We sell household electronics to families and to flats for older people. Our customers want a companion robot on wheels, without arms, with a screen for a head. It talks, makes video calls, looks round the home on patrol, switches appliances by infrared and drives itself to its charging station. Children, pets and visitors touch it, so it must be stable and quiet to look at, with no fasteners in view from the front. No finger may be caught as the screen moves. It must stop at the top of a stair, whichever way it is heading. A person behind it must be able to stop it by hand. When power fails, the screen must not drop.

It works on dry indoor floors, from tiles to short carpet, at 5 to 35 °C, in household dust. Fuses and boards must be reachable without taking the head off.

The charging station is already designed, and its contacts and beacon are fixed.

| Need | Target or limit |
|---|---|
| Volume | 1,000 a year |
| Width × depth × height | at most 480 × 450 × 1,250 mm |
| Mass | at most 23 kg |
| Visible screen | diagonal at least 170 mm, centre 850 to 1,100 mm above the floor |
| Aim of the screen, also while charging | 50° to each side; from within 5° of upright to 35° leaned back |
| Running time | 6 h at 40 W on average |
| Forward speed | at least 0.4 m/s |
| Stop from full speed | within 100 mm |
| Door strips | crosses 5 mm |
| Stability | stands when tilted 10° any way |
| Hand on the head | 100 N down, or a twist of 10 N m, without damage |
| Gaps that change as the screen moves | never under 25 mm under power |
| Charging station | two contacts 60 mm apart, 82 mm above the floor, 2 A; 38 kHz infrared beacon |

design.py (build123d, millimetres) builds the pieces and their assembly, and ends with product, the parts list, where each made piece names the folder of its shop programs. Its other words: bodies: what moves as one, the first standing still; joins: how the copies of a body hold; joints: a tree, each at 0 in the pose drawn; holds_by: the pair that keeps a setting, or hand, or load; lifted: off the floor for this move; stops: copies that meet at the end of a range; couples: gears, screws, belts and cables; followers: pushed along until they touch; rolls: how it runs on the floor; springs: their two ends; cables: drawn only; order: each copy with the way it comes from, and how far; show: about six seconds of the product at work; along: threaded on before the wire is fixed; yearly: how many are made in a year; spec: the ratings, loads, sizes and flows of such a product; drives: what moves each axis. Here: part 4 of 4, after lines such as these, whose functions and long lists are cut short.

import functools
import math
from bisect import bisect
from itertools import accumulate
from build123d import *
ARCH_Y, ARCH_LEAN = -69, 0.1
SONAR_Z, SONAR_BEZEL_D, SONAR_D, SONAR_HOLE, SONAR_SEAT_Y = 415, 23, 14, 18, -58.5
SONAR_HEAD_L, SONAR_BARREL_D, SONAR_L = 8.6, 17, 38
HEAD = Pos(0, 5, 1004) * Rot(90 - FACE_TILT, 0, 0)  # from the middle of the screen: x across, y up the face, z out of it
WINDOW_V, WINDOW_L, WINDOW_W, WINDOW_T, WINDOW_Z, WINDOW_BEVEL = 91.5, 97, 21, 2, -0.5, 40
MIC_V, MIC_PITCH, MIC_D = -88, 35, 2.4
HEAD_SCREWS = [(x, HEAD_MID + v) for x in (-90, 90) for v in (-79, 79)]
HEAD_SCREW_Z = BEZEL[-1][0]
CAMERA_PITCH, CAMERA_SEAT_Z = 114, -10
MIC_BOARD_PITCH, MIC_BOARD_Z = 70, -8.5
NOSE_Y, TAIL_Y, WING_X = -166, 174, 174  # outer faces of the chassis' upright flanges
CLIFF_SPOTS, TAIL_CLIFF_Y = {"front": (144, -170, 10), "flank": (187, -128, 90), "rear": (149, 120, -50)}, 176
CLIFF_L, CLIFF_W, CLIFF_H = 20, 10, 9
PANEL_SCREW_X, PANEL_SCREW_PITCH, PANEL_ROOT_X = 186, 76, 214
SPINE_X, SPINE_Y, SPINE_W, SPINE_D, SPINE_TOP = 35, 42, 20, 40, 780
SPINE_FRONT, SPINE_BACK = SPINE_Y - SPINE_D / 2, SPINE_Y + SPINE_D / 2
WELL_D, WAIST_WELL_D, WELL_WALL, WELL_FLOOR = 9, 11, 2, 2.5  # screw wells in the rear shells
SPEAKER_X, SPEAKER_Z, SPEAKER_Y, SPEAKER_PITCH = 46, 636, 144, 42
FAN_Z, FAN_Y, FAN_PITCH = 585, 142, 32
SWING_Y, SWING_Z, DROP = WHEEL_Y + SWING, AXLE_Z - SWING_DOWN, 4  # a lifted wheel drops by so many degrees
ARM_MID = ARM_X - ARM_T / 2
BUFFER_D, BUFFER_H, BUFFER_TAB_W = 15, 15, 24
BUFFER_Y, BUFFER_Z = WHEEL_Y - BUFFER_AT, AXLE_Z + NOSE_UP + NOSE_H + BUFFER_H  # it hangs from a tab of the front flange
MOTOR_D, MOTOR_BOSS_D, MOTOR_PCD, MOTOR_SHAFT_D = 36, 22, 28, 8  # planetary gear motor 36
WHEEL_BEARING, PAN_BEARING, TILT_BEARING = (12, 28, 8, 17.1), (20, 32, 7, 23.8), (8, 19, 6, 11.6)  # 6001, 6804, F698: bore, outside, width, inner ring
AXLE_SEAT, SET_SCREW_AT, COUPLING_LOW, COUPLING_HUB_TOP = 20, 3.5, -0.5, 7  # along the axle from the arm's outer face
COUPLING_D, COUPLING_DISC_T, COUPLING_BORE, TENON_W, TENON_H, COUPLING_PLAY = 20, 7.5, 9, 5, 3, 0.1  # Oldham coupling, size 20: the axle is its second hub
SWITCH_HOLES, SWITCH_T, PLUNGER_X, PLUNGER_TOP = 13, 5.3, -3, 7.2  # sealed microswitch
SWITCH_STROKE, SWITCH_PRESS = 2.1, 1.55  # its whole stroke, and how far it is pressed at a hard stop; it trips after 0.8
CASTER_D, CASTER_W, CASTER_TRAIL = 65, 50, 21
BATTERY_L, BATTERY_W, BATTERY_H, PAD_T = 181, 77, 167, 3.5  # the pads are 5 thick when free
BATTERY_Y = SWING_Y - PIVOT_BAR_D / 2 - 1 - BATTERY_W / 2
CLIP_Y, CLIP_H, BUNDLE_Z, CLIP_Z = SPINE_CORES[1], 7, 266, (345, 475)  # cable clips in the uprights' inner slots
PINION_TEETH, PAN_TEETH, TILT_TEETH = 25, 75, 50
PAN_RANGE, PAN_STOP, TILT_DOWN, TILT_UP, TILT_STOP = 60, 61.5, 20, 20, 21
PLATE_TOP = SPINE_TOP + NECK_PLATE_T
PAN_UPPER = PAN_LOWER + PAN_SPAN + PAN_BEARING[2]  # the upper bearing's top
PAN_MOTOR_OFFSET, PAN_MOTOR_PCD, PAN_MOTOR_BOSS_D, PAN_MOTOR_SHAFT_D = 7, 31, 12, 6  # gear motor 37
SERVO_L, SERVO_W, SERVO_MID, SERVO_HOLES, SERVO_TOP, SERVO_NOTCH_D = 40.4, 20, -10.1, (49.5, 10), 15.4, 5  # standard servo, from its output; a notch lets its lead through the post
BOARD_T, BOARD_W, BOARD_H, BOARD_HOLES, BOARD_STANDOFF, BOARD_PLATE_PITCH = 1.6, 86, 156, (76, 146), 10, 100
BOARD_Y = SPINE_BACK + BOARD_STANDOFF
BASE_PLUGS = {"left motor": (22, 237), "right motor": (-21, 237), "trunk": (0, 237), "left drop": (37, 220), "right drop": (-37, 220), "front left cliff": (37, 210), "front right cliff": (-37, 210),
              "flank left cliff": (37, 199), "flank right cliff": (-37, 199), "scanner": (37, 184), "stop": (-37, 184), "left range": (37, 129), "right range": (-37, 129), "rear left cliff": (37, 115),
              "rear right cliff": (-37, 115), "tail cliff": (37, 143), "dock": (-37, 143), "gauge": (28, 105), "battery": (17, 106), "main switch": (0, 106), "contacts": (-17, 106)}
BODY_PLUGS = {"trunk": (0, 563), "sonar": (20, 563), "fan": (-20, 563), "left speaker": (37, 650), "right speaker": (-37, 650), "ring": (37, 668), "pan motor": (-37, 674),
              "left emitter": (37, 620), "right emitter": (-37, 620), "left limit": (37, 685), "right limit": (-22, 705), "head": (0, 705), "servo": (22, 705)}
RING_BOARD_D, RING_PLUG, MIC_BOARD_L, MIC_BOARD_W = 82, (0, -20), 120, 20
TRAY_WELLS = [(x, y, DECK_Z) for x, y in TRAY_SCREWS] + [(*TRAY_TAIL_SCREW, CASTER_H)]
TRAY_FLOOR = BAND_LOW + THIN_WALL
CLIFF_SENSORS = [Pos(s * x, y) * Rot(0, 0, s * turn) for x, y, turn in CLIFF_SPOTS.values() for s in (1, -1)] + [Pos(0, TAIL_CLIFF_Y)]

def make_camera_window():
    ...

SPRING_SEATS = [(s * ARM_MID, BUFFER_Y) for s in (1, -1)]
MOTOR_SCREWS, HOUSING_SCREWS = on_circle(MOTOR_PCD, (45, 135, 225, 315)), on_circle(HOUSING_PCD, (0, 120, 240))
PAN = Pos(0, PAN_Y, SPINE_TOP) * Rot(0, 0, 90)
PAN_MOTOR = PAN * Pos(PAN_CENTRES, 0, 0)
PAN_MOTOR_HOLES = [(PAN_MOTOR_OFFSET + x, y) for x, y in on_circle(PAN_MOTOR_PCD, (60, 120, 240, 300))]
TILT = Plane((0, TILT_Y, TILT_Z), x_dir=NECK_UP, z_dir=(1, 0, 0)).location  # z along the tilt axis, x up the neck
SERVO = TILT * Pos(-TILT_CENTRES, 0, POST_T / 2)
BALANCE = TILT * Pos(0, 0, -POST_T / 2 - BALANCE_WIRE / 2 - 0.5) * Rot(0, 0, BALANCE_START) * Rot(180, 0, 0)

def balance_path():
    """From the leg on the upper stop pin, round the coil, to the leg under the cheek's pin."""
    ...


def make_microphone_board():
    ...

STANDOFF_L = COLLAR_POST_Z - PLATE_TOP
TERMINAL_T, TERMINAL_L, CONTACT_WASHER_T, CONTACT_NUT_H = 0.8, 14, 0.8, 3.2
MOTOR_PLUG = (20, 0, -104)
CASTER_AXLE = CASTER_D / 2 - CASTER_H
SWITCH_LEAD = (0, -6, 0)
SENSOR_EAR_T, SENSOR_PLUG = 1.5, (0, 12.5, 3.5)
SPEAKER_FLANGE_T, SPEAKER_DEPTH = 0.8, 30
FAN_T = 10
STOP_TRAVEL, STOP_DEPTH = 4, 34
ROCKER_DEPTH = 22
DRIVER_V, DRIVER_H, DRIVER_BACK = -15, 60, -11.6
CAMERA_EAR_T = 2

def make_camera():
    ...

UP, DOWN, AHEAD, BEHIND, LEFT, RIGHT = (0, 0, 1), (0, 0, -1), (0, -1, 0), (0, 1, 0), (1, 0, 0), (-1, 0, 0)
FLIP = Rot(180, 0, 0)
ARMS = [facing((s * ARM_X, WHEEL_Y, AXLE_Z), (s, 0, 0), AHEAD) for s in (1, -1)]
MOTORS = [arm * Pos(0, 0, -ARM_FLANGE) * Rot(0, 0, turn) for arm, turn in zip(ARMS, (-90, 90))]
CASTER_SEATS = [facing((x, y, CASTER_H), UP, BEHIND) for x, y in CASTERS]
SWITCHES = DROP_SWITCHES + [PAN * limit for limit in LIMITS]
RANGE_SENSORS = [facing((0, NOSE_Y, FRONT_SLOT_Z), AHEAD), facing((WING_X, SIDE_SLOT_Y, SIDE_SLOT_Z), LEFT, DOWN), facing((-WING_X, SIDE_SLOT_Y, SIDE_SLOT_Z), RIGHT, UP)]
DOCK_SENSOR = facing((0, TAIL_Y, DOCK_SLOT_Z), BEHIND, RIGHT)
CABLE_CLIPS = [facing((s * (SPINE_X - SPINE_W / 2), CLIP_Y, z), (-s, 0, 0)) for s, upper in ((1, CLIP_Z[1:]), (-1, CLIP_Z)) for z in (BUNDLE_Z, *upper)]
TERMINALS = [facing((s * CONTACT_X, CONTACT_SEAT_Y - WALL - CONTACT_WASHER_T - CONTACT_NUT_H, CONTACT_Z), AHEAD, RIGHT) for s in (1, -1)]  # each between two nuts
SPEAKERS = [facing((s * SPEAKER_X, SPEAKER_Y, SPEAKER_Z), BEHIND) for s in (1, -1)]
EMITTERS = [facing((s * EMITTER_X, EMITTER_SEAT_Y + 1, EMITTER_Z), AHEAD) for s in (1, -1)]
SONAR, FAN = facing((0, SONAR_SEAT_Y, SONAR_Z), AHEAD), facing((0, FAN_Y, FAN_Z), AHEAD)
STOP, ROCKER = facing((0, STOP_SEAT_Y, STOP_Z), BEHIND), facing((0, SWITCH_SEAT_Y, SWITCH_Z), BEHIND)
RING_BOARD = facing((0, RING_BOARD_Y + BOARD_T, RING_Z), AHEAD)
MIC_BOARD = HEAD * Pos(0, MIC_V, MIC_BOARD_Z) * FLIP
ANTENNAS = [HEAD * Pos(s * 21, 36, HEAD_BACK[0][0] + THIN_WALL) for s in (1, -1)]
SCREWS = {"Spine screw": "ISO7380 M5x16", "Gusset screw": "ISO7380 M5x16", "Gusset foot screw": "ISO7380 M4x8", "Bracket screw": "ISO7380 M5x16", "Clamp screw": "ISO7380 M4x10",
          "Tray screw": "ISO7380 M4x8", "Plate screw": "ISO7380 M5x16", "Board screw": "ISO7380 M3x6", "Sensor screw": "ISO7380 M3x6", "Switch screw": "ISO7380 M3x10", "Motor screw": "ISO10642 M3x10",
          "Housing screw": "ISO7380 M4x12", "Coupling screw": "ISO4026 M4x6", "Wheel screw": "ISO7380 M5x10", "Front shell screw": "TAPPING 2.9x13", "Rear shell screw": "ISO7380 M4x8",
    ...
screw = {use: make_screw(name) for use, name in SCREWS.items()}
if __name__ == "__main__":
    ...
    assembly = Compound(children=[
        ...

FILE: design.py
        HEAD * Pos(0, WINDOW_V, WINDOW_Z) * make_camera_window(),  # Camera window-1
        HEAD * Pos(0, WINDOW_V, CAMERA_SEAT_Z) * make_camera(),  # Camera-1
        *[HEAD * Pos(s * CAMERA_PITCH / 2, WINDOW_V, CAMERA_SEAT_Z - CAMERA_EAR_T) * FLIP * screw["Camera screw"] for s in (1, -1)],  # Camera screw
        MIC_BOARD * make_microphone_board(),  # Microphone board-1
        *[MIC_BOARD * Pos(s * MIC_BOARD_PITCH / 2, 0, BOARD_T) * screw["Microphone screw"] for s in (1, -1)],  # Microphone screw
        *[HEAD * Pos(x, v, HEAD_SCREW_Z - WELL_FLOOR) * FLIP * screw["Head screw"] for x, v in HEAD_SCREWS],  # Head screw
    ])


# ================================================================ the product
def copies(name, first, last=None):
    """Copies first to last of a piece, or the first so many."""
    return [f"{name}-{k}" for k in (range(first, last + 1) if last else range(1, first + 1))]


def one(*names, k=1):
    return [f"{name}-{k}" for name in names]


def point(place, *at):
    return [round(v, 3) for v in (place * Pos(*at)).position]


def way_of(place, *way):
    return [round(v, 5) for v in (place * Pos(*way)).position - place.position]


def made(material, finish, *names, **more):
    return {name: {"folder": name.lower().replace(" ", "_"), "material": material, "finish": finish, **more} for name in names}


def bought(name, material, finish, grams, **more):
    return {"bought": name, "material": material, "finish": finish, "grams": grams, **more}


def thread(d, pitch, start, end, male=False):
    return {"male": male, "d": d, "pitch": pitch, "from": list(start), "to": list(end)}


def put(names, way=None, travel=40):
    return {"put": [names] if isinstance(names, str) else names, **({"from": list(way), "travel": travel} if way else {})}


def group(name, way, travel, *steps):
    """Built aside, then put in."""
    return [{"group": name, "steps": list(steps)}, put(f"@{name}", way, travel)]


def lead(d, *stations, finish="black rubber"):
    """A cable through points of the frame, or (body, point)."""
    bodies = [s[0] if isinstance(s[0], str) else "frame" for s in stations]
    points = [Vector(*(s[1] if isinstance(s[0], str) else s)) for s in stations]
    legs = [(b - a).normalized() for a, b in zip(points, points[1:])]
    runs = [(b - a).length for a, b in zip(points, points[1:])]
    ways = [legs[0], *((a * q + b * p).normalized() for a, b, p, q in zip(legs, legs[1:], runs, runs[1:])), legs[-1]]
    return {"d": d, "finish": finish, "through": [[body, [round(v, 2) for v in p], [round(v, 3) for v in w]] for body, p, w in zip(bodies, points, ways)]}


def plug(plugs, name):
    x, z = plugs[name]
    return (x, BOARD_Y + BOARD_T, z), (x, BOARD_Y + BOARD_T + 12, z)


def at_clip(s, z, aside=0):
    return s * (SPINE_X - SPINE_W / 2 - CLIP_H - 3), CLIP_Y + aside, z


def up_the_spine(aside):
    """Past the two clips on the right upright."""
    return [at_clip(-1, z + k, aside) for z in CLIP_Z for k in (-8, 8)]


def forward(name, lane, rise=0):
    """From a plug of the base board over its top edge, past the clip on an upright, and down in front of the battery."""
    x, z = BASE_PLUGS[name]
    return (*plug(BASE_PLUGS, name), ((x + lane) / 2, 102 + rise, z + 16), (lane, 90 + rise, 262 + rise), at_clip(math.copysign(1, lane), BUNDLE_Z + rise), (lane, -57, 244 + rise), (lane, -86 - rise, 200))


def to_cliff(name, s):
    """Down onto a cliff sensor."""
    x, y, _ = CLIFF_SPOTS[name]
    return (s * x, y, TRAY_FLOOR + CLIFF_H + 7), (s * x, y, TRAY_FLOOR + CLIFF_H)


def past_the_wheel(s):
    """To a flank's cliff sensor: round the chassis' wing, and under the wheel panel's foot outside its two bosses, which keep the lead off the wheel."""
    x, y, _ = CLIFF_SPOTS["flank"]
    top, lane = TRAY_FLOOR + CLIFF_H, PANEL_SCREW_X + 9
    return ((s * (WING_X + 4), 48, 67), (s * (WING_X + 11), 12, 66), (s * lane, ARCH_Y + PANEL_SCREW_PITCH / 2, top + 5), (s * lane, ARCH_Y - PANEL_SCREW_PITCH / 2, top + 8),
            (s * (x + 4.5), y + 7.5, top + 8), (s * (x + 1), y + 2, top + 4), (s * x, y, top))


def in_head(*points):
    return [("head", point(HEAD, *p)) for p in points]


def on_neck(*points):
    return [("neck", p) for p in points]


FACE, BACK_OF_HEAD = way_of(HEAD, 0, 0, 1), way_of(HEAD, 0, 0, -1)
SIDES = (("left", 1, 1), ("right", 2, -1))  # name, copy, sign of x
WHITE, GREY = "#f2f1f6 plastic", "#9c9aa1 plastic"
WHEEL_MOTOR = "brushed planetary gear motor, 36 mm, 71:1, 24 V, 1 A, 79 rpm, 2.1 N m, with Hall encoder"
PAN_GEAR_MOTOR = "brushed spur gear motor, 37 mm, 24 V, 0.3 A, 35 rpm, 0.7 N m, with Hall encoder"
TILT_SERVO, CASTER = "standard-size serial bus servo with steel gears, position feedback and torque limit, 6 V, 2.5 A, 180 deg, 2 N m", "twin-wheel swivel castor 65 with soft treads and M8 stem, 50 kg"
MICROSWITCH, RUBBER_BUFFER = "sealed pin-plunger microswitch 18.5 x 6.5 x 5.3, stroke 2.1, 2 A", "rubber buffer 15 x 15, one stud M4 x 6"
STOP_BUTTON, MAIN_SWITCH = "latching emergency stop switch, 16 mm hole, 30 mm head, 2 NC, 3 A, twist to release", "snap-in rocker switch, round, 20 mm hole, on-off, 10 A"
AXIAL_FAN = "axial fan 40 x 40 x 10, 5 V, 1 W, 11 m3/h"


def drive_steps(side, k, s):
    out, pair = (s, 0, 0), (2 * k - 1, 2 * k)
    return [*group(f"{side} drive", out, 260,
                   put(f"Swing arm {side}-1"), put(f"Bush-{pair[0]}", out), put(f"Bush-{pair[1]}", (-s, 0, 0)), put(one("Wheel motor", "Wheel motor shaft", k=k), (-s, 0, 0), 50),
                   put(copies("Motor screw", 4 * k - 3, 4 * k), out), put(f"Coupling hub-{k}", out), put(f"Coupling screw-{k}", BEHIND, 20), put(f"Coupling disc-{k}", out),
                   *group(f"{side} axle", out, 40,
                          put(f"Bearing housing-{k}"), *(put(one("Wheel bearing outer", "Wheel bearing inner", k=n), out) for n in pair), put(f"Housing circlip-{k}", out),
                          put(f"Axle-{k}", (-s, 0, 0), 60)),
                   put(copies("Housing screw", 3 * k - 2, 3 * k), out, 60)),
            put(f"Pivot circlip-{k}", out, 60), *group(f"{side} wheel", out, 60, put(f"Wheel hub-{k}"), put(f"Tyre-{k}", out, 60)),
            put(f"Wheel washer-{k}", out), put(f"Wheel screw-{k}", out)]


def bracket_steps(name, n):
    """The n-th pair of shell brackets, each with its clinch nut and two screws."""
    return [step for side, k, s in SIDES for step in (
        *group(f"{side} {name.lower()}", (s, 0, 0), 90, put(f"{name}-{k}"), put(f"Clinch nut-{2 * n + k}", AHEAD, 10)),
        put([f"Bracket screw-{4 * n + k}", f"Bracket screw-{4 * n + k + 2}"], (s, 0, 0)))]


def board_steps(name, n, *first):
    four, six = (4 * n + 1, 4 * n + 4), (6 * n + 1, 6 * n + 6)
    return [*group(f"{name.lower()} plate", BEHIND, 40, put(f"Board plate-{n + 1}"), put(copies("Board standoff", *six), AHEAD, 15)), put(copies("Plate screw", *four), BEHIND),
            *(group(name.lower(), BEHIND, 40, put(f"{name}-1"), *first) if first else [put(f"{name}-1", BEHIND)]), put(copies("Board screw", *six), BEHIND)]


product = {
    "name": "Home robot",
    "yearly": 1000,
    "pieces": {
        **made("ABS", WHITE, "Skirt front", "Skirt rear", "Wheel panel left", "Wheel panel right", "Torso front", "Torso rear", "Chest disc", "Head bezel", "Head shell"),
        **made("ABS", GREY, "Waist front", "Waist rear", "Sonar bezel", "Collar", "Neck left", "Neck right"),
        **made("PC-ABS", GREY, "Tray"),
        **made("PC", "#7df5ee plastic", "Light ring"),
        **made("acrylic", "#2e2e32 plastic", "Camera window"),
        **made("acrylic", "#a9a7b0 plastic", "Slot lens"),
        **made("PA6-GF30", "black plastic", "Wheel hub"),
        **made("rubber NR", "black rubber", "Tyre"),
        **made("mild steel S235", "zinc steel", "Chassis"),
        **made("steel DC01", "zinc steel", "Gusset left", "Gusset right", "Battery cradle", "Battery clamp", "Board plate", "Skirt bracket", "Belly bracket", "Chest bracket", "Waist bracket", "Head cheek", "Head carrier"),
        **made("aluminium 6063-T6", "aluminium", "Upright"),
        **made("aluminium 5052-H32", "aluminium", "Neck plate"),
        **made("aluminium 6061-T6", "aluminium", "Swing arm left", "Swing arm right", "Bearing housing", "Pan housing", "Pan spacer", "Tilt spacer", "Tilt sleeve", "Neck post"),
        **made("steel C45", "blackened steel", "Axle", "Pivot shaft", "Pan shaft", "Pan pinion", "Stop post", "Tilt pin"),
        **made("brass C360", "brass", "Pan wheel", "Tilt wheel"),
        **made("brass C360", "nickel", "Charging contact"),
        **made("spring steel", "steel", "Wheel spring", "Balance spring"),
        **made("FR4", "green", "Base board", "Body board", "Ring board", "Microphone board"),
        **{use: {"bought": name} for use, name in SCREWS.items()},
        **{use: {"bought": name} for use, name in {
            "Caster nut": "ISO7040 M8", "Contact nut": "ISO4032 M4", "Contact washer": "ISO7089 M4", "Clinch nut": "CLINCH M4", "Board standoff": "STANDOFF M3x10", "Insert": "INSERT M3x5", "Stop pin": "ISO2338 5x12", "Trip pin": "ISO2338 4x20",
            "Spring pin": "ISO2338 4x8",
            "Wheel bearing outer": "BEARING 6001", "Wheel bearing inner": "BEARING 6001", "Pan bearing outer": "BEARING 6804", "Pan bearing inner": "BEARING 6804"}.items()},
        "Tilt bearing outer": bought("flanged ball bearing F698 ZZ, 8 x 19 x 6", "bearing steel 100Cr6", "steel", 6.4),
        "Tilt bearing inner": bought("flanged ball bearing F698 ZZ, 8 x 19 x 6", "bearing steel 100Cr6", "steel", 2.1),
        "Tilt stop pin": bought("hardened dowel pin ISO 8734, 6 x 40", "bearing steel 100Cr6", "steel", 8.8),
        "Tilt shim": bought("shim ring DIN 988 8 x 14 x 0.5", "mild steel", "steel", 0.4),
        "Standoff": bought("brass hexagon standoff M3 x 40, male-female", "brass", "brass", 8.9,
                           threads=[thread(3, 0.5, (0, 0, 0), (0, 0, -6), True), thread(3, 0.5, (0, 0, STANDOFF_L), (0, 0, STANDOFF_L - 6))]),
        "Wheel washer": bought("wide washer ISO 7093 M5, 15 x 1.2", "mild steel", "zinc steel", 1.5),
        "Tilt washer": bought("wide washer ISO 7093 M4, 12 x 1", "mild steel", "zinc steel", 0.8),
        "Bush": bought("flanged plain bush 8 x 10 x 7.5, flange 15, plastic", "filled pa6 with solid lubricant", "dark grey plastic", 0.45),
        "Pivot circlip": bought("shaft circlip DIN 471 8 x 0.8, groove 7.6 x 0.9", "spring steel", "blackened spring steel", 0.24, flexible=True),
        "Pan shaft circlip": bought("shaft circlip DIN 471 20 x 1.2, groove 19 x 1.3", "spring steel", "blackened spring steel", 1.3, flexible=True),
        "Housing circlip": bought("bore circlip DIN 472 28 x 1.2, groove 29.4 x 1.3", "spring steel", "blackened spring steel", 1.8, flexible=True),
        "Pan housing circlip": bought("bore circlip DIN 472 32 x 1.2, groove 33.7 x 1.3", "spring steel", "blackened spring steel", 2.3, flexible=True),
        "Buffer plate": bought(RUBBER_BUFFER, "zinc steel", "zinc steel", 2.7, threads=[thread(4, 0.7, (0, 0, 0), (0, 0, -6), True)]),
        "Buffer": bought(RUBBER_BUFFER, "rubber, 55 shore a", "black rubber", 2.9),
        "Caster stem": bought(CASTER, "zinc steel", "zinc steel", 18.1, threads=[thread(8, 1.25, (0, 0, 0), (0, 0, 15), True)]),
        "Caster hood": bought(CASTER, "pa6", "black plastic", 46),
        "Caster wheels": bought(CASTER, "pa6", "black plastic", 66),
        "Wheel motor": bought(WHEEL_MOTOR, "steel and zinc", "steel", 409, threads=[thread(3, 0.5, (x, y, 0), (x, y, -7)) for x, y in MOTOR_SCREWS]),
        "Wheel motor shaft": bought(WHEEL_MOTOR, "steel C45", "steel", 11),
        "Coupling hub": bought("hub of an Oldham coupling, size 20, bore 8, 7 N m", "steel", "steel", 17, threads=[thread(4, 0.7, (-COUPLING_D / 2, 0, SET_SCREW_AT), (-MOTOR_SHAFT_D / 2, 0, SET_SCREW_AT))]),
        "Coupling disc": bought("disc of an Oldham coupling, size 20, 7 N m, aluminium bronze", "bronze", "brass", 12),
        "Pan motor": bought(PAN_GEAR_MOTOR, "steel", "zinc steel", 175, threads=[thread(3, 0.5, (x, y, 0), (x, y, -3)) for x, y in PAN_MOTOR_HOLES]),
        "Pan motor shaft": bought(PAN_GEAR_MOTOR, "steel", "steel", 7),
        "Servo": bought(TILT_SERVO, "pa6", "black plastic", 58.8),
        "Servo output": bought(TILT_SERVO, "steel", "steel", 1.2, threads=[thread(3, 0.5, (0, 0, SERVO_TOP), (0, 0, SERVO_TOP - 6))]),
        "Servo pinion": bought("servo pinion, 25-tooth spline, module 0.8, 25 teeth, steel", "steel C45", "steel", 13),
        "Microswitch": bought(MICROSWITCH, "pbt", "black plastic", 0.9),
        "Plunger": bought(MICROSWITCH, "pbt", "red plastic", 0.02),
        "Stop button": bought(STOP_BUTTON, "pa6", "black plastic", 10, threads=[thread(16, 1, (0, 0, -9.5), (0, 0, 0), True)]),
        "Stop button head": bought(STOP_BUTTON, "pa6", "red plastic", 6),
        "Stop button nut": bought("panel nut M16x1, 19 across flats", "pa6", "grey plastic", 1.5, threads=[thread(16, 1, (0, 0, 0), (0, 0, 4))]),
        "Main switch": bought(MAIN_SWITCH, "pa6", "black plastic", 4.1),
        "Rocker": bought(MAIN_SWITCH, "pc", "black plastic", 1.6),
        "Fan frame": bought(AXIAL_FAN, "pbt, glass-filled", "black plastic", 10),
        "Fan rotor": bought(AXIAL_FAN, "pbt, glass-filled", "dark grey plastic", 6.8),
        "Battery": bought("LiFePO4 battery 25.6 V, 10 Ah, 20 A, 181 x 77 x 167, with protection board, balancer, charge switch and an SMBus gauge of charge, current and temperature", "ABS", "dark blue plastic", 3000),
        "Grommet": bought("open rubber grommet for a 22 mm hole in 2 mm sheet", "rubber EPDM", "black rubber", 1.2),
        "Sonar grommet": bought("open rubber grommet for a 14 mm hole in 2 mm sheet", "rubber EPDM", "black rubber", 0.8),
        "Limit grommet": bought("open rubber grommet for a 10 mm hole in 5 mm sheet", "rubber EPDM", "black rubber", 0.7),
        "Cable clip": bought("snap-in cable tie clip for slot 6, 12 x 12", "pa6", "black plastic", 1),
        "Ring terminal": bought("crimp ring terminal M4, 1 mm2, tinned", "copper", "nickel", 0.8),
        "Battery pad": bought("self-adhesive EPDM foam tape 50 x 5", "foam", "black rubber", 1.2),
        "Speaker": bought("square-frame loudspeaker 52 mm, 8 ohm, 5 W", "steel", "blackened steel", 106),
        "Range sensor": bought("infrared range sensor 10 to 80 cm, 5 V, 30 mA, 44.5 x 13 x 13.5", "ABS", "black plastic", 3.6),
        "Front scanner": bought("solid-state infrared line scanner, 100 deg wide, 2.5 to 50 cm, serial, 5 V, 70 mA, 44.5 x 13 x 13.5", "ABS", "black plastic", 5),
        "Dock sensor": bought("twin infrared beacon receiver 38 kHz, 5 V, 5 mA, open collector, 44.5 x 13 x 13.5", "ABS", "black plastic", 3.6),
        "Cliff sensor": bought("infrared reflex drop sensor 5 V, 20 mA, open collector, 20 x 10 x 9", "ABS", "black plastic", 2),
        "Sonar": bought("sealed ultrasonic ranging module 40 kHz with driver and receiver, head 14, barrel 17 x 38, trigger and echo, 5 V, 15 mA", "aluminium", "#9c9aa1 paint", 12),
        "Infrared emitter": bought("infrared LED 3 mm, 940 nm, 50 mA", "epoxy", "#55545c plastic", 0.1),
        "Computer module": bought("quad-core computer module 40 x 40 x 2.8, 4 GB, 5 V, 6 W", "FR4", "nickel", 11),
        "Heat sink": bought("aluminium heat sink 40 x 40 x 15 with thermal tape", "aluminium 6063-T6", "black aluminium", 28),
        "Display": bought("8 inch touch display 1280 x 800 with cover glass, driver board, USB hub and radio, 5 V, 3 W", "steel and glass", "#2f4f9e plastic", 290),
        "Camera": bought("depth and colour camera module 100 x 20 x 16, USB, 5 V, 2 W", "aluminium", "black plastic", 72),
        "Antenna": bought("self-adhesive flex antenna 2.4 and 5 GHz, 36 x 8", "polyimide", "black plastic", 0.5),
    },
    "bodies": {
        "frame": ["Chassis-1"],
        **{name: members for side, k, _ in SIDES for name, members in {
            f"{side} arm": [f"Swing arm {side}-1", *one("Wheel motor", "Bearing housing", "Housing circlip", k=k), *copies("Bush", 2 * k - 1, 2 * k), *copies("Motor screw", 4 * k - 3, 4 * k),
                            *copies("Housing screw", 3 * k - 2, 3 * k), *copies("Wheel bearing outer", 2 * k - 1, 2 * k)],
            f"{side} wheel": [*one("Axle", "Wheel motor shaft", "Coupling hub", "Coupling screw", "Coupling disc", "Wheel hub", "Tyre", "Wheel washer", "Wheel screw", k=k), *copies("Wheel bearing inner", 2 * k - 1, 2 * k)],
            f"{side} caster": [f"Caster hood-{k}"], f"{side} caster wheel": [f"Caster wheels-{k}"], f"{side} drop switch": [f"Plunger-{k}"], f"{side} limit switch": [f"Plunger-{k + 2}"]}.items()},
        "neck": [*one("Pan shaft", "Pan shaft circlip", "Pan wheel", "Trip pin", "Neck post", "Tilt sleeve", "Balance spring", "Servo", "Neck left", "Neck right", "Neck top screw"), *copies("Pan bearing inner", 2),
                 *copies("Stop pin", 2), *copies("Tilt stop pin", 2), *copies("Post screw", 2), *copies("Servo screw", 4), *copies("Tilt bearing outer", 2), *copies("Neck screw", 2)],
        "pan motor": one("Pan motor shaft", "Pan pinion", "Set screw"),
        "tilt servo": one("Servo output", "Servo pinion", "Pinion screw"),
        "head": [*one("Head carrier", "Grommet", "Tilt pin", "Tilt wheel", "Tilt washer", "Tilt screw", "Head shell", "Head bezel", "Display", "Camera window", "Camera", "Microphone board"),
                 *one("Tilt spacer", "Spring pin"), *(c for name in ("Tilt bearing inner", "Tilt shim", "Head cheek", "Tilt wheel screw", "Antenna", "Camera screw", "Microphone screw") for c in copies(name, 2)),
                 *(c for name in ("Cheek screw", "Carrier screw", "Head screw") for c in copies(name, 4))],
        "fan": ["Fan rotor-1"], "stop button": ["Stop button head-1"], "main switch": ["Rocker-1"],
    },

    "joins": [  # all screws of the drives, the neck and the spine are set with medium threadlocker, which is not listed here
        *([f"Bush-{n}", f"Swing arm {side}-1", "press"] for side, k, _ in SIDES for n in (2 * k - 1, 2 * k)),
        *([f"Cable clip-{n}", f"Upright-{1 if at.position.X > 0 else 2}", "snap"] for n, at in enumerate(CABLE_CLIPS, 1)),
        *([f"Wheel bearing inner-{n}", f"Axle-{(n + 1) // 2}", "press"] for n in range(1, 5)),
        *([*one("Wheel hub", piece, k=k), "press"] for piece in ("Axle", "Tyre") for k in (1, 2)),
        *([f"Clinch nut-{2 * n + k}", f"{name} bracket-{k}", "press"] for n, name in enumerate(("Skirt", "Belly", "Chest")) for k in (1, 2)),
        *([f"Board standoff-{n}", f"Board plate-{(n + 5) // 6}", "press"] for n in range(1, 13)),
        *([c, "Tray-1", "glue"] for c in copies("Cliff sensor", len(CLIFF_SENSORS))),
        ["Slot lens-1", "Skirt front-1", "glue"], *([c, "Skirt rear-1", "glue"] for c in copies("Slot lens", 2, 4)), ["Main switch-1", "Skirt rear-1", "snap"],
        ["Sonar-1", "Sonar bezel-1", "glue"], ["Sonar bezel-1", "Waist front-1", "glue"], *([*one("Battery pad", "Battery clamp", k=k), "glue"] for k in (1, 2)),
        ["Light ring-1", "Torso front-1", "glue"], ["Chest disc-1", "Light ring-1", "glue"], *([c, "Torso front-1", "glue"] for c in copies("Infrared emitter", 2)),
        ["Computer module-1", "Body board-1", "solder"], ["Heat sink-1", "Computer module-1", "glue"],
        *([c, "Collar-1", "press"] for c in copies("Insert", 2)),  # pressed in hot, so that the plastic flows into their knurls
        *([c, "Pan wheel-1", "press"] for c in ["Trip pin-1", *copies("Stop pin", 2)]), *([c, "Neck post-1", "press"] for c in ["Tilt sleeve-1", *copies("Tilt stop pin", 2)]),
        *([c, "Tilt sleeve-1", "press"] for c in copies("Tilt bearing outer", 2)), ["Spring pin-1", "Head cheek-2", "press"],
        ["Display-1", "Head bezel-1", "glue"], ["Camera window-1", "Head bezel-1", "glue"], *([c, "Head shell-1", "glue"] for c in copies("Antenna", 2)),
    ],
    "joints": [
        *(joint for side, k, s in SIDES for joint in (
            {"name": f"{side} drop", "type": "hinge", "on": "frame", "moves": f"{side} arm", "at": [s * ARM_MID, SWING_Y, SWING_Z], "axis": [1, 0, 0], "range": [0, DROP], "lifted": True},
            {"name": f"{side} wheel", "type": "hinge", "on": f"{side} arm", "moves": f"{side} wheel", "at": point(ARMS[k - 1], 0, 0, AXLE_SEAT + WHEEL_BEARING[2]), "axis": [1, 0, 0]},
            {"name": f"{side} caster", "type": "hinge", "on": "frame", "moves": f"{side} caster", "at": point(CASTER_SEATS[k - 1], 0, 0, 0), "axis": [0, 0, 1]},
            {"name": f"{side} caster wheel", "type": "hinge", "on": f"{side} caster", "moves": f"{side} caster wheel", "at": point(CASTER_SEATS[k - 1], CASTER_TRAIL, 0, CASTER_AXLE), "axis": [1, 0, 0]},
            *({"name": f"{side} {kind} switch", "type": "slide", "on": "frame", "moves": f"{side} {kind} switch", "at": point(at, PLUNGER_X, PLUNGER_TOP, 0), "axis": way_of(at, 0, -1, 0), "range": [0, SWITCH_STROKE]}
              for kind, at in (("drop", SWITCHES[k - 1]), ("limit", SWITCHES[k + 1]))))),
        {"name": "pan", "type": "hinge", "on": "frame", "moves": "neck", "at": point(PAN, 0, 0, PAN_UPPER), "axis": [0, 0, 1], "range": [-PAN_RANGE, PAN_RANGE]},
        {"name": "pan motor", "type": "hinge", "on": "frame", "moves": "pan motor", "at": point(PAN_MOTOR, 0, 0, 0), "axis": [0, 0, 1]},
        {"name": "tilt", "type": "hinge", "on": "neck", "moves": "head", "at": point(TILT, 0, 0, 0), "axis": [1, 0, 0], "range": [-TILT_UP, TILT_DOWN]},
        {"name": "tilt servo", "type": "hinge", "on": "neck", "moves": "tilt servo", "at": point(SERVO, 0, 0, 10), "axis": [1, 0, 0]},
        {"name": "fan", "type": "hinge", "on": "frame", "moves": "fan", "at": point(FAN, 0, 0, FAN_T / 2), "axis": [0, 1, 0]},
        {"name": "stop button", "type": "slide", "on": "frame", "moves": "stop button", "at": point(STOP, 0, 0, 0), "axis": [0, -1, 0], "range": [0, STOP_TRAVEL], "holds_by": one("Stop button head", "Stop button")},
        {"name": "main switch", "type": "hinge", "on": "frame", "moves": "main switch", "at": point(ROCKER, 0, 0, 0), "axis": [-1, 0, 0], "range": [0, 20], "holds_by": one("Rocker", "Main switch")},
    ],
    # The ranges of pan and tilt are the controller's; their hard stops (pins on the stop post, cheeks on the post's pins) lie 1 to 1.5 degrees further out.
    "stops": [stop for side, k, _ in SIDES for stop in ({"joint": f"{side} drop", "at": 0, "between": [f"Swing arm {side}-1", f"Buffer-{k}"]},
                                                       {"joint": f"{side} drop", "at": DROP, "between": [f"Swing arm {side}-1", "Chassis-1"]})],
    "couples": [{"follows": "pan motor", "drive": "pan", "ratio": -PAN_TEETH / PINION_TEETH, "between": one("Pan pinion", "Pan wheel")},
                {"follows": "tilt servo", "drive": "tilt", "ratio": -TILT_TEETH / PINION_TEETH, "between": one("Servo pinion", "Tilt wheel")}],
    "followers": [follower for side, k, _ in SIDES for follower in ({"joint": f"{side} drop switch", "between": [f"Plunger-{k}", f"Swing arm {side}-1"], "toward": -1},
                                                                   {"joint": f"{side} limit switch", "between": [f"Plunger-{k + 2}", "Trip pin-1"], "toward": -1})],
    "springs": [{"copy": f"Wheel spring-{k}", "from": ["frame", [*SPRING_SEATS[k - 1], BUFFER_Z]], "to": [f"{side} arm", [*SPRING_SEATS[k - 1], BUFFER_Z - BUFFER_H]]} for side, k, _ in SIDES]
    + [{"copy": "Balance spring-1", "from": ["neck", point(BALANCE, *(balance_path()[0] @ 0))], "to": ["head", point(BALANCE, *(balance_path()[-1] @ 1))]}],
    # No axis has a holding brake: without power the robot can be pushed, and the head stays where it is, carried by its balance spring and held by the friction of the servo's gears.
    "drives": [*({"joint": f"{side} wheel", "by": one("Wheel motor", "Wheel motor shaft", k=k), "rated": 2.1, "peak": 3.8, "speed": 320, "brake": False} for side, k, _ in SIDES),
               {"joint": "pan", "by": one("Pan motor", "Pan motor shaft"), "rated": 1.9, "peak": 4, "speed": 60, "brake": False},
               {"joint": "tilt", "by": one("Servo", "Servo output"), "rated": 1.3, "peak": 3.6, "speed": 40, "brake": False}],
    "rolls": {"along": [0, -1, 0], "wheels": [pair for side, k, _ in SIDES for pair in ([f"{side} wheel", f"Tyre-{k}"], [f"{side} caster wheel", f"Caster wheels-{k}"])]},
    # Rails, all from the battery (25.6 V, 20 A) through the base board's 10 A fuse and the main switch; the dock charges it at 2 A through the contacts, a 3 A fuse and a diode.
    #   Switched rail 25.6 V: the base board's 5 V converter; through a 2 A fuse and the trunk, the body board's; through a 0.5 A fuse and the stop button, both relays' coils.
    #   The stop button drops a relay that holds itself, and with it the power relay. Releasing the button starts nothing: the user confirms on the screen.
    #   Drive rail 25.6 V, 8 A, behind the power relay's first contact: two DRV8870 on the base board -> wheel motors; each motor's cable also carries its encoder (3.3 V).
    #   They give 1 A (2.1 N m), less than tips the robot, and 1.8 A only to climb a sill at a crawl. The controller holds the robot to 0.42 m/s, or 0.2 m/s in reverse, and brakes by the encoders at 2.1 m/s2: it stops in 50 mm.
    #   When the power relay drops, the same contact lays this rail on 7.5 ohm, and the motors brake the robot.
    #   Neck rail 25.6 V, behind the second contact and a 2 A fuse: trunk -> DRV8871 on the body board (0.7 A peak) -> pan motor, with its encoder; 6 V, 3 A converter -> tilt servo.
    #   With that contact open, a suppressor diode on the body board takes what the pan motor gives when a hand turns the head.
    #   5 V, 3 A and 3.3 V on the base board: its controller, front scanner, two range sensors, seven cliff sensors, dock sensor, two drop switches and the battery's gauge, each on its own cable.
    #   5 V, 5 A and 3.3 V on the body board: computer module, amplifier -> speakers; sonar, limit switches; a transistor each for fan, light ring and infrared emitters;
    #   head harness -> display's driver board and its USB hub -> camera and microphone board (both USB, 5 V), antennas.
    # Leads to the rear shells and to the face have a loop, so that they are plugged with that shell 100 mm off its seat. The head harness's loop, behind the display, also takes up the tilt.
    "cables": [
        *(cable for side, k, s in SIDES for cable in (
            lead(4, *forward(f"{side} motor", s * 9, -3), (s * 11, -89, 150), (f"{side} arm", point(MOTORS[k - 1], MOTOR_PLUG[0] + 14, *MOTOR_PLUG[1:])), (f"{side} arm", point(MOTORS[k - 1], *MOTOR_PLUG))),
            lead(2, *forward(f"{side} drop", s * 12, 0.5), (s * 55, -122, 140), (s * 84, -143, 78), (s * 100, -152, 56), point(SWITCHES[k - 1], s * 5, -14, 0), point(SWITCHES[k - 1], 0, -11, 0), point(SWITCHES[k - 1], *SWITCH_LEAD)),
            lead(2.4, *forward(f"front {side} cliff", s * 16, 3), (s * 36, -118, 145), (s * 66, -146, 78), (s * 84, -159, 54), (s * 105, -167, 53), (s * 133, -169, 57), *to_cliff("front", s)),
            lead(2.4, *plug(BASE_PLUGS, f"flank {side} cliff"), (s * 38, 102, 188), (s * 37, 104, 158), (s * 47, 103, 134), (s * 100, 104, 108), (s * 158, 80, 80), *past_the_wheel(s)),
            lead(2.4, *plug(BASE_PLUGS, f"{side} range"), (s * 47, 96, 129), (s * 100, 100, 112), (s * 160, 82, 99), point(RANGE_SENSORS[k], 0, 26, 3), point(RANGE_SENSORS[k], *SENSOR_PLUG)),
            lead(2.4, *plug(BASE_PLUGS, f"rear {side} cliff"), (s * 47, 97, 117), (s * 95, 104, 101), (s * 138, 115, 84), *to_cliff("rear", s)),
            lead(2.2, *((x + s * 2, y, z) for x, y, z in plug(BASE_PLUGS, "contacts")), (s * 18 - 6, 112, 116), (s * 24, 122, 160), (s * 28, 140, 200), (s * 30, 164, 182), (s * 30, 178, 140),
                 *(point(TERMINALS[k - 1], 0, -TERMINAL_L - up, TERMINAL_T / 2) for up in (14, 0)),
                 finish="red rubber" if s > 0 else "black rubber"),
            lead(2.4, *plug(BODY_PLUGS, f"{side} speaker"), (s * 62, 100, 652), (s * 82, 102, 615), (s * 64, 101, 580), (s * SPEAKER_X, 100, 610),
                 *(point(SPEAKERS[k - 1], 0, down, -SPEAKER_DEPTH - off) for down, off in ((2, 7), (0, 0)))),
            lead(2, *plug(BODY_PLUGS, f"{side} emitter"), (s * 52, 94, 630), (s * 66, 74, 690), (s * 70, 52, 752), point(EMITTERS[k - 1], 0, 0, -16), point(EMITTERS[k - 1], 0, 0, -4)),
            lead(1.6, *plug(BODY_PLUGS, f"{side} limit"), (s * 34, 91, 720), (s * 38, 82, 755), (s * 38, 81, 777), (s * 38, 81, PLATE_TOP + 1), (s * 37, 83, PLATE_TOP + 6), (s * 34.5, 88, PLATE_TOP + 6.5), point(SWITCHES[k + 1], *SWITCH_LEAD)),
            lead(1.2, *in_head((s * 30, DRIVER_V + DRIVER_H / 2, -10), (s * 30, 22, -12), (s * 30, 28, -29), (s * 48, 24, -42), (s * 68, 10, -44), (s * 62, -10, -46), (s * 44, -2, -50), (s * 26, 26, -51)),
                 ("head", point(ANTENNAS[k - 1], 0, 0, 0.3))))),
        lead(2.4, *forward("scanner", 18, 5.5), (14, -120, 150), (2, -160, 130), point(RANGE_SENSORS[0], 0, 21, 3), point(RANGE_SENSORS[0], *SENSOR_PLUG)),
        lead(2.4, *plug(BASE_PLUGS, "dock"), (-25, 120, 146), (-4, 165, 143), point(DOCK_SENSOR, 0, 22, 3), point(DOCK_SENSOR, *SENSOR_PLUG)),
        lead(2.4, *plug(BASE_PLUGS, "tail cliff"), (36, 110, 144), (40, 160, 134), (42, 177, 126), (42, 179, 112), (42, 179, 82), (30, 178, 71), (8, 177, 66), *((0, TAIL_CLIFF_Y, TRAY_FLOOR + CLIFF_H + up) for up in (7, 0))),
        lead(4, *plug(BASE_PLUGS, "battery"), (16, 93, 100), (15, 93, 89), (14, 84, 78), (13, 70, 72), (12, 50, 73), (12, BATTERY_Y + BATTERY_W / 2, 76), finish="red rubber"),
        lead(2.4, *plug(BASE_PLUGS, "gauge"), (26, 92, 99), (24, 92, 89), (21, 84, 78), (20, 70, 72), (19, 50, 73), (19, BATTERY_Y + BATTERY_W / 2, 76)),
        lead(4, *plug(BASE_PLUGS, "main switch"), (-6, 106, 122), (-20, 114, 186), (1, 122, 214), (22, 129, 195), point(ROCKER, 5, 3, -35), point(ROCKER, 0, 3.5, -ROCKER_DEPTH), finish="red rubber"),
        lead(3, *plug(BASE_PLUGS, "stop"), (-30, 106, 208), (-22, 112, 262), *up_the_spine(4), (-12, 104, 545), (-6, 104, 620), (10, 104, 655), (32, 108, 680), (16, 114, 698), point(STOP, -1, 1, -STOP_DEPTH - 10), point(STOP, -4, 3, -STOP_DEPTH)),
        lead(5, *plug(BASE_PLUGS, "trunk"), (0, 104, 248), (-4, 98, 284), *up_the_spine(-1), (-8, 78, 516), (0, 104, 545), (0, 99, 558), *plug(BODY_PLUGS, "trunk")[::-1], finish="grey rubber"),
        lead(2.4, *plug(BODY_PLUGS, "sonar"), (17, 93, 548), (16, 72, 522), at_clip(1, CLIP_Z[1]), (6, 50, 440), (0, 40, 421), (0, SPINE_FRONT, SONAR_Z), point(SONAR, 0, 0, 1.6 - SONAR_L)),
        lead(2, *plug(BODY_PLUGS, "fan"), (-21, 94, 550), (-22, 88, 522), (-31, 93, 508), (-39, 103, 521), (-36, 112, 565), (-31, 133, 583), (-20, FAN_Y - FAN_T / 2, FAN_Z)),
        lead(2.4, *plug(BODY_PLUGS, "ring"), (28, 98, 688), (14, 86, 722), (8, 55, 726), (2, 34, 714), point(RING_BOARD, *RING_PLUG, -10), point(RING_BOARD, *RING_PLUG, 0)),
        lead(3.5, *plug(BODY_PLUGS, "pan motor"), (-36, 102, 688), (-36, 125, 707), (-28, 138, 714), point(PAN_MOTOR, PAN_MOTOR_OFFSET, 17.2, -65)),
        lead(5, *plug(BODY_PLUGS, "head")[:1], (0, 78, 707.5), (0, 90, 724), (0, 91.5, 746), *on_neck((0, 91.5, 800), (-8, 91.5, 823), (-19, 91.5, 848), (-19, 91.5, 868), (-19, 84, 891), (-16, 71, 919), (-13, 44, 935)),
             *in_head((-2, -24, -27), (-2, -5, -17), (-14, 38, -24), (5, 77, -23), (48, 56, -13), (42, DRIVER_V + DRIVER_H / 2, -10)), finish="grey rubber"),
        lead(2.5, *plug(BODY_PLUGS, "servo"), (10, 96, 722), (0, 97, 746), *on_neck((0, 97, 800), (-7, 97, 823), (-13, 97.5, 848), (-13, 97.5, 868), point(SERVO, SERVO_MID - SERVO_L / 2 - 9, 0, -22), point(SERVO, SERVO_MID - SERVO_L / 2, 0, -22))),
        lead(3, *in_head((0, DRIVER_V + DRIVER_H / 2, -10), (0, 45, -13), (0, 70, -14), (0, WINDOW_V - 10, -14))),
        lead(3, *in_head((0, DRIVER_V - DRIVER_H / 2, -10), (0, -60, -14), (0, -70, -23), (0, -79, -26), (0, MIC_V + 1, -19), (0, MIC_V, MIC_BOARD_Z - BOARD_T))),
    ],
    # Service: fuses and base board lie behind the rear skirt, which comes away on the slack of its leads until they are unplugged; the body board behind the rear torso, the head's parts behind its four screws. With both skirts and the tray
    # off, a wheel drive slides off its pivot. The battery lifts and tips out forward once skirts, skirt brackets and clamps are off and the front leads unplugged.
    "order": [
        put("Chassis-1"), put(copies("Upright", 2), UP, 100), put(copies("Spine screw", 4), DOWN),
        put(copies("Cable clip", 2), RIGHT, 15), put(copies("Cable clip", 3, 5), LEFT, 15),
        *(put(one("Caster stem", "Caster hood", "Caster wheels", k=k), DOWN) for k in (1, 2)), put(copies("Caster nut", 2), UP),
        put("Gusset left-1", UP, 60), put("Gusset right-1", UP, 60), put(copies("Gusset screw", 6)[::2], LEFT), put(copies("Gusset screw", 6)[1::2], RIGHT), put(copies("Gusset foot screw", 4), UP),
        *({"put": names, "path": [[0, 0, -10], [s * 100, 0, 0]]} for side, k, s in SIDES for names in (one("Buffer plate", "Buffer", k=k), one("Wheel spring", k=k))),
        *(put(one("Microswitch", "Plunger", k=k), BEHIND) for k in (1, 2)), put(copies("Switch screw", 4), BEHIND), put("Battery cradle-1", UP), put("Pivot shaft-1", LEFT, 270),
        *(step for side in SIDES for step in drive_steps(*side)),
        *(step for k, name, way in ((1, "Front scanner-1", AHEAD), (2, "Range sensor-1", LEFT), (3, "Range sensor-2", RIGHT), (4, "Dock sensor-1", BEHIND))
          for step in (put(name, way), put(copies("Sensor screw", 2 * k - 1, 2 * k), way))),
        put("Battery-1", UP, 120), *(step for side, k, _ in SIDES for step in group(f"{side} clamp", UP, 180, put(f"Battery clamp-{k}"), put(f"Battery pad-{k}", DOWN, 180))),
        put(copies("Clamp screw", 4), UP),
        *board_steps("Base board", 0), *board_steps("Body board", 1, put("Computer module-1", BEHIND), put("Heat sink-1", BEHIND)),
        *group("pan bearing", UP, 90,
               put("Neck plate-1"), put(copies("Limit grommet", 2), DOWN, 10), put("Stop post-1", UP), put("Stop post screw-1", UP),
               *group("pan housing", DOWN, 20, put("Pan housing-1"), put(one("Pan bearing outer", "Pan bearing inner"), UP), put("Pan spacer-1", UP),
                      put(one("Pan bearing outer", "Pan bearing inner", k=2), UP), put("Pan housing circlip-1", UP)),
               put(copies("Pan housing screw", 3), DOWN), put(one("Pan motor", "Pan motor shaft"), DOWN), put(copies("Pan motor screw", 4), UP), put("Pan pinion-1", UP), put("Set screw-1", BEHIND),
               *(put(one("Microswitch", "Plunger", k=k), UP) for k in (3, 4)), put(copies("Switch screw", 5, 8), UP)),
        put(copies("Spine screw", 5, 8), UP),
        *group("collar", UP, 60, put("Collar-1"), put(copies("Insert", 2), DOWN), put(copies("Standoff", 2), DOWN)), put(copies("Collar screw", 2), DOWN),
        *group("neck", UP, 150,
               put("Neck post-1"), put("Tilt sleeve-1", RIGHT), put(copies("Tilt stop pin", 2), RIGHT),
               put(one("Tilt bearing outer", "Tilt bearing inner"), LEFT), put("Tilt spacer-1", RIGHT), put(one("Tilt bearing outer", "Tilt bearing inner", k=2), RIGHT),
               put(one("Servo", "Servo output"), LEFT), put(copies("Servo screw", 4), LEFT), put("Balance spring-1", RIGHT),
               *group("tilt pin", RIGHT, 60, put("Tilt pin-1"), *group("right cheek", LEFT, 60, put("Head cheek-2"), put("Spring pin-1", LEFT, 15)), put("Tilt shim-2", LEFT, 60)),
               put("Tilt shim-1", LEFT), put("Head cheek-1", LEFT), put("Tilt wheel-1", LEFT), put(copies("Tilt wheel screw", 2), LEFT), put("Tilt washer-1", LEFT), put("Tilt screw-1", LEFT),
               put("Servo pinion-1", LEFT), put("Pinion screw-1", LEFT),
               *group("pan shaft", DOWN, 30, put("Pan shaft-1"), *group("pan wheel", UP, 30, put("Pan wheel-1"), put(["Trip pin-1", *copies("Stop pin", 2)], DOWN, 15))), put(copies("Post screw", 2), DOWN, 60),
               put("Neck left-1", LEFT, 60), put("Neck right-1", RIGHT, 60), put([*copies("Neck screw", 2), "Neck top screw-1"], RIGHT, 70)),
        put("Pan shaft circlip-1", DOWN, 15),
        *group("head shell", FACE, 70, put("Head shell-1"), put(copies("Antenna", 2), FACE, 70)),
        *group("head carrier", FACE, 40, put("Head carrier-1"), put("Grommet-1", BACK_OF_HEAD, 10)), put(copies("Cheek screw", 4), FACE), put(copies("Carrier screw", 4), FACE),
        *group("face", FACE, 40, put("Head bezel-1"), put("Display-1", BACK_OF_HEAD), put("Camera window-1", FACE), put("Camera-1", BACK_OF_HEAD), put(copies("Camera screw", 2), BACK_OF_HEAD),
               put("Microphone board-1", BACK_OF_HEAD), put(copies("Microphone screw", 2), BACK_OF_HEAD)),
        put(copies("Head screw", 4), BACK_OF_HEAD),
        *(step for n, name in enumerate(("Skirt bracket", "Belly bracket", "Chest bracket")) for step in bracket_steps(name, n)),
        *group("waist bracket", AHEAD, 40, put("Waist bracket-1"), put("Sonar grommet-1", BEHIND, 10)), put(copies("Bracket screw", 13, 14), AHEAD, 80),
        *group("tray", DOWN, 130, put("Tray-1"), put(copies("Cliff sensor", len(CLIFF_SENSORS)), UP), put(one("Wheel panel left", "Wheel panel right"), UP), put(copies("Panel screw", 4), UP, 15)),
        put(copies("Tray screw", len(TRAY_WELLS)), DOWN),
        *group("waist front", AHEAD, 160, put("Waist front-1"), *group("sonar", AHEAD, 20, put("Sonar bezel-1"), put("Sonar-1", BEHIND, 20))), put(copies("Front shell screw", 2), BEHIND),
        put("Waist rear-1", BEHIND, 160), put(copies("Waist screw", 2), BEHIND, 70),
        *group("skirt front", AHEAD, 240, put("Skirt front-1"), put("Slot lens-1", AHEAD)), put(copies("Front shell screw", 3, 6), BEHIND, 20),
        *group("torso front", AHEAD, 240, put("Torso front-1"), put("Light ring-1", BEHIND, 80), put("Chest disc-1", AHEAD, 60), put("Ring board-1", BEHIND), put(copies("Ring board screw", 2), BEHIND),
               put(copies("Infrared emitter", 2), BEHIND)),
        put(copies("Front shell screw", 7, 10), BEHIND, 20),
        *group("skirt rear", BEHIND, 300, put("Skirt rear-1"), put("Slot lens-2", LEFT), put("Slot lens-3", RIGHT), put("Slot lens-4", BEHIND), put(copies("Charging contact", 2), BEHIND),
               put(copies("Contact washer", 2), AHEAD), put(copies("Contact nut", 2), AHEAD), put(copies("Ring terminal", 2), AHEAD), put(copies("Contact nut", 3, 4), AHEAD),
               put(one("Main switch", "Rocker"), BEHIND)),
        put(copies("Rear shell screw", 4), BEHIND),
        *group("torso rear", BEHIND, 200, put("Torso rear-1"), put(copies("Speaker", 2), AHEAD), put(copies("Speaker screw", 8), AHEAD, 50), put(one("Fan frame", "Fan rotor"), AHEAD),
               put(copies("Fan screw", 4), AHEAD), put(one("Stop button", "Stop button head"), BEHIND, 50), put("Stop button nut-1", AHEAD, 50)),
        put(copies("Rear shell screw", 5, 8), BEHIND),
    ],
    "show": [{"light": True, "seconds": 0.4}, {"move": {"roll": 450}, "seconds": 1.8}, {"move": {"tilt": 18}, "seconds": 0.6}, {"move": {"pan": 50, "tilt": 0}, "seconds": 1.2},
             {"move": {"pan": -45, "tilt": -15}, "seconds": 1.8}, {"move": {"roll": 0, "pan": 0, "tilt": 0}, "seconds": 3}],
    "spec": {"size": [424, 393, 1116], "grams": 20000, "volts": 25.6, "watts": 40, "run_hours": 6,
             "loads": [{"on": "Head bezel-1", "newtons": 100, "way": [0, 0, -1]}, {"joint": "pan", "newton_metres": 10}]},  # a hand leans on the head, or twists it to its stop
}
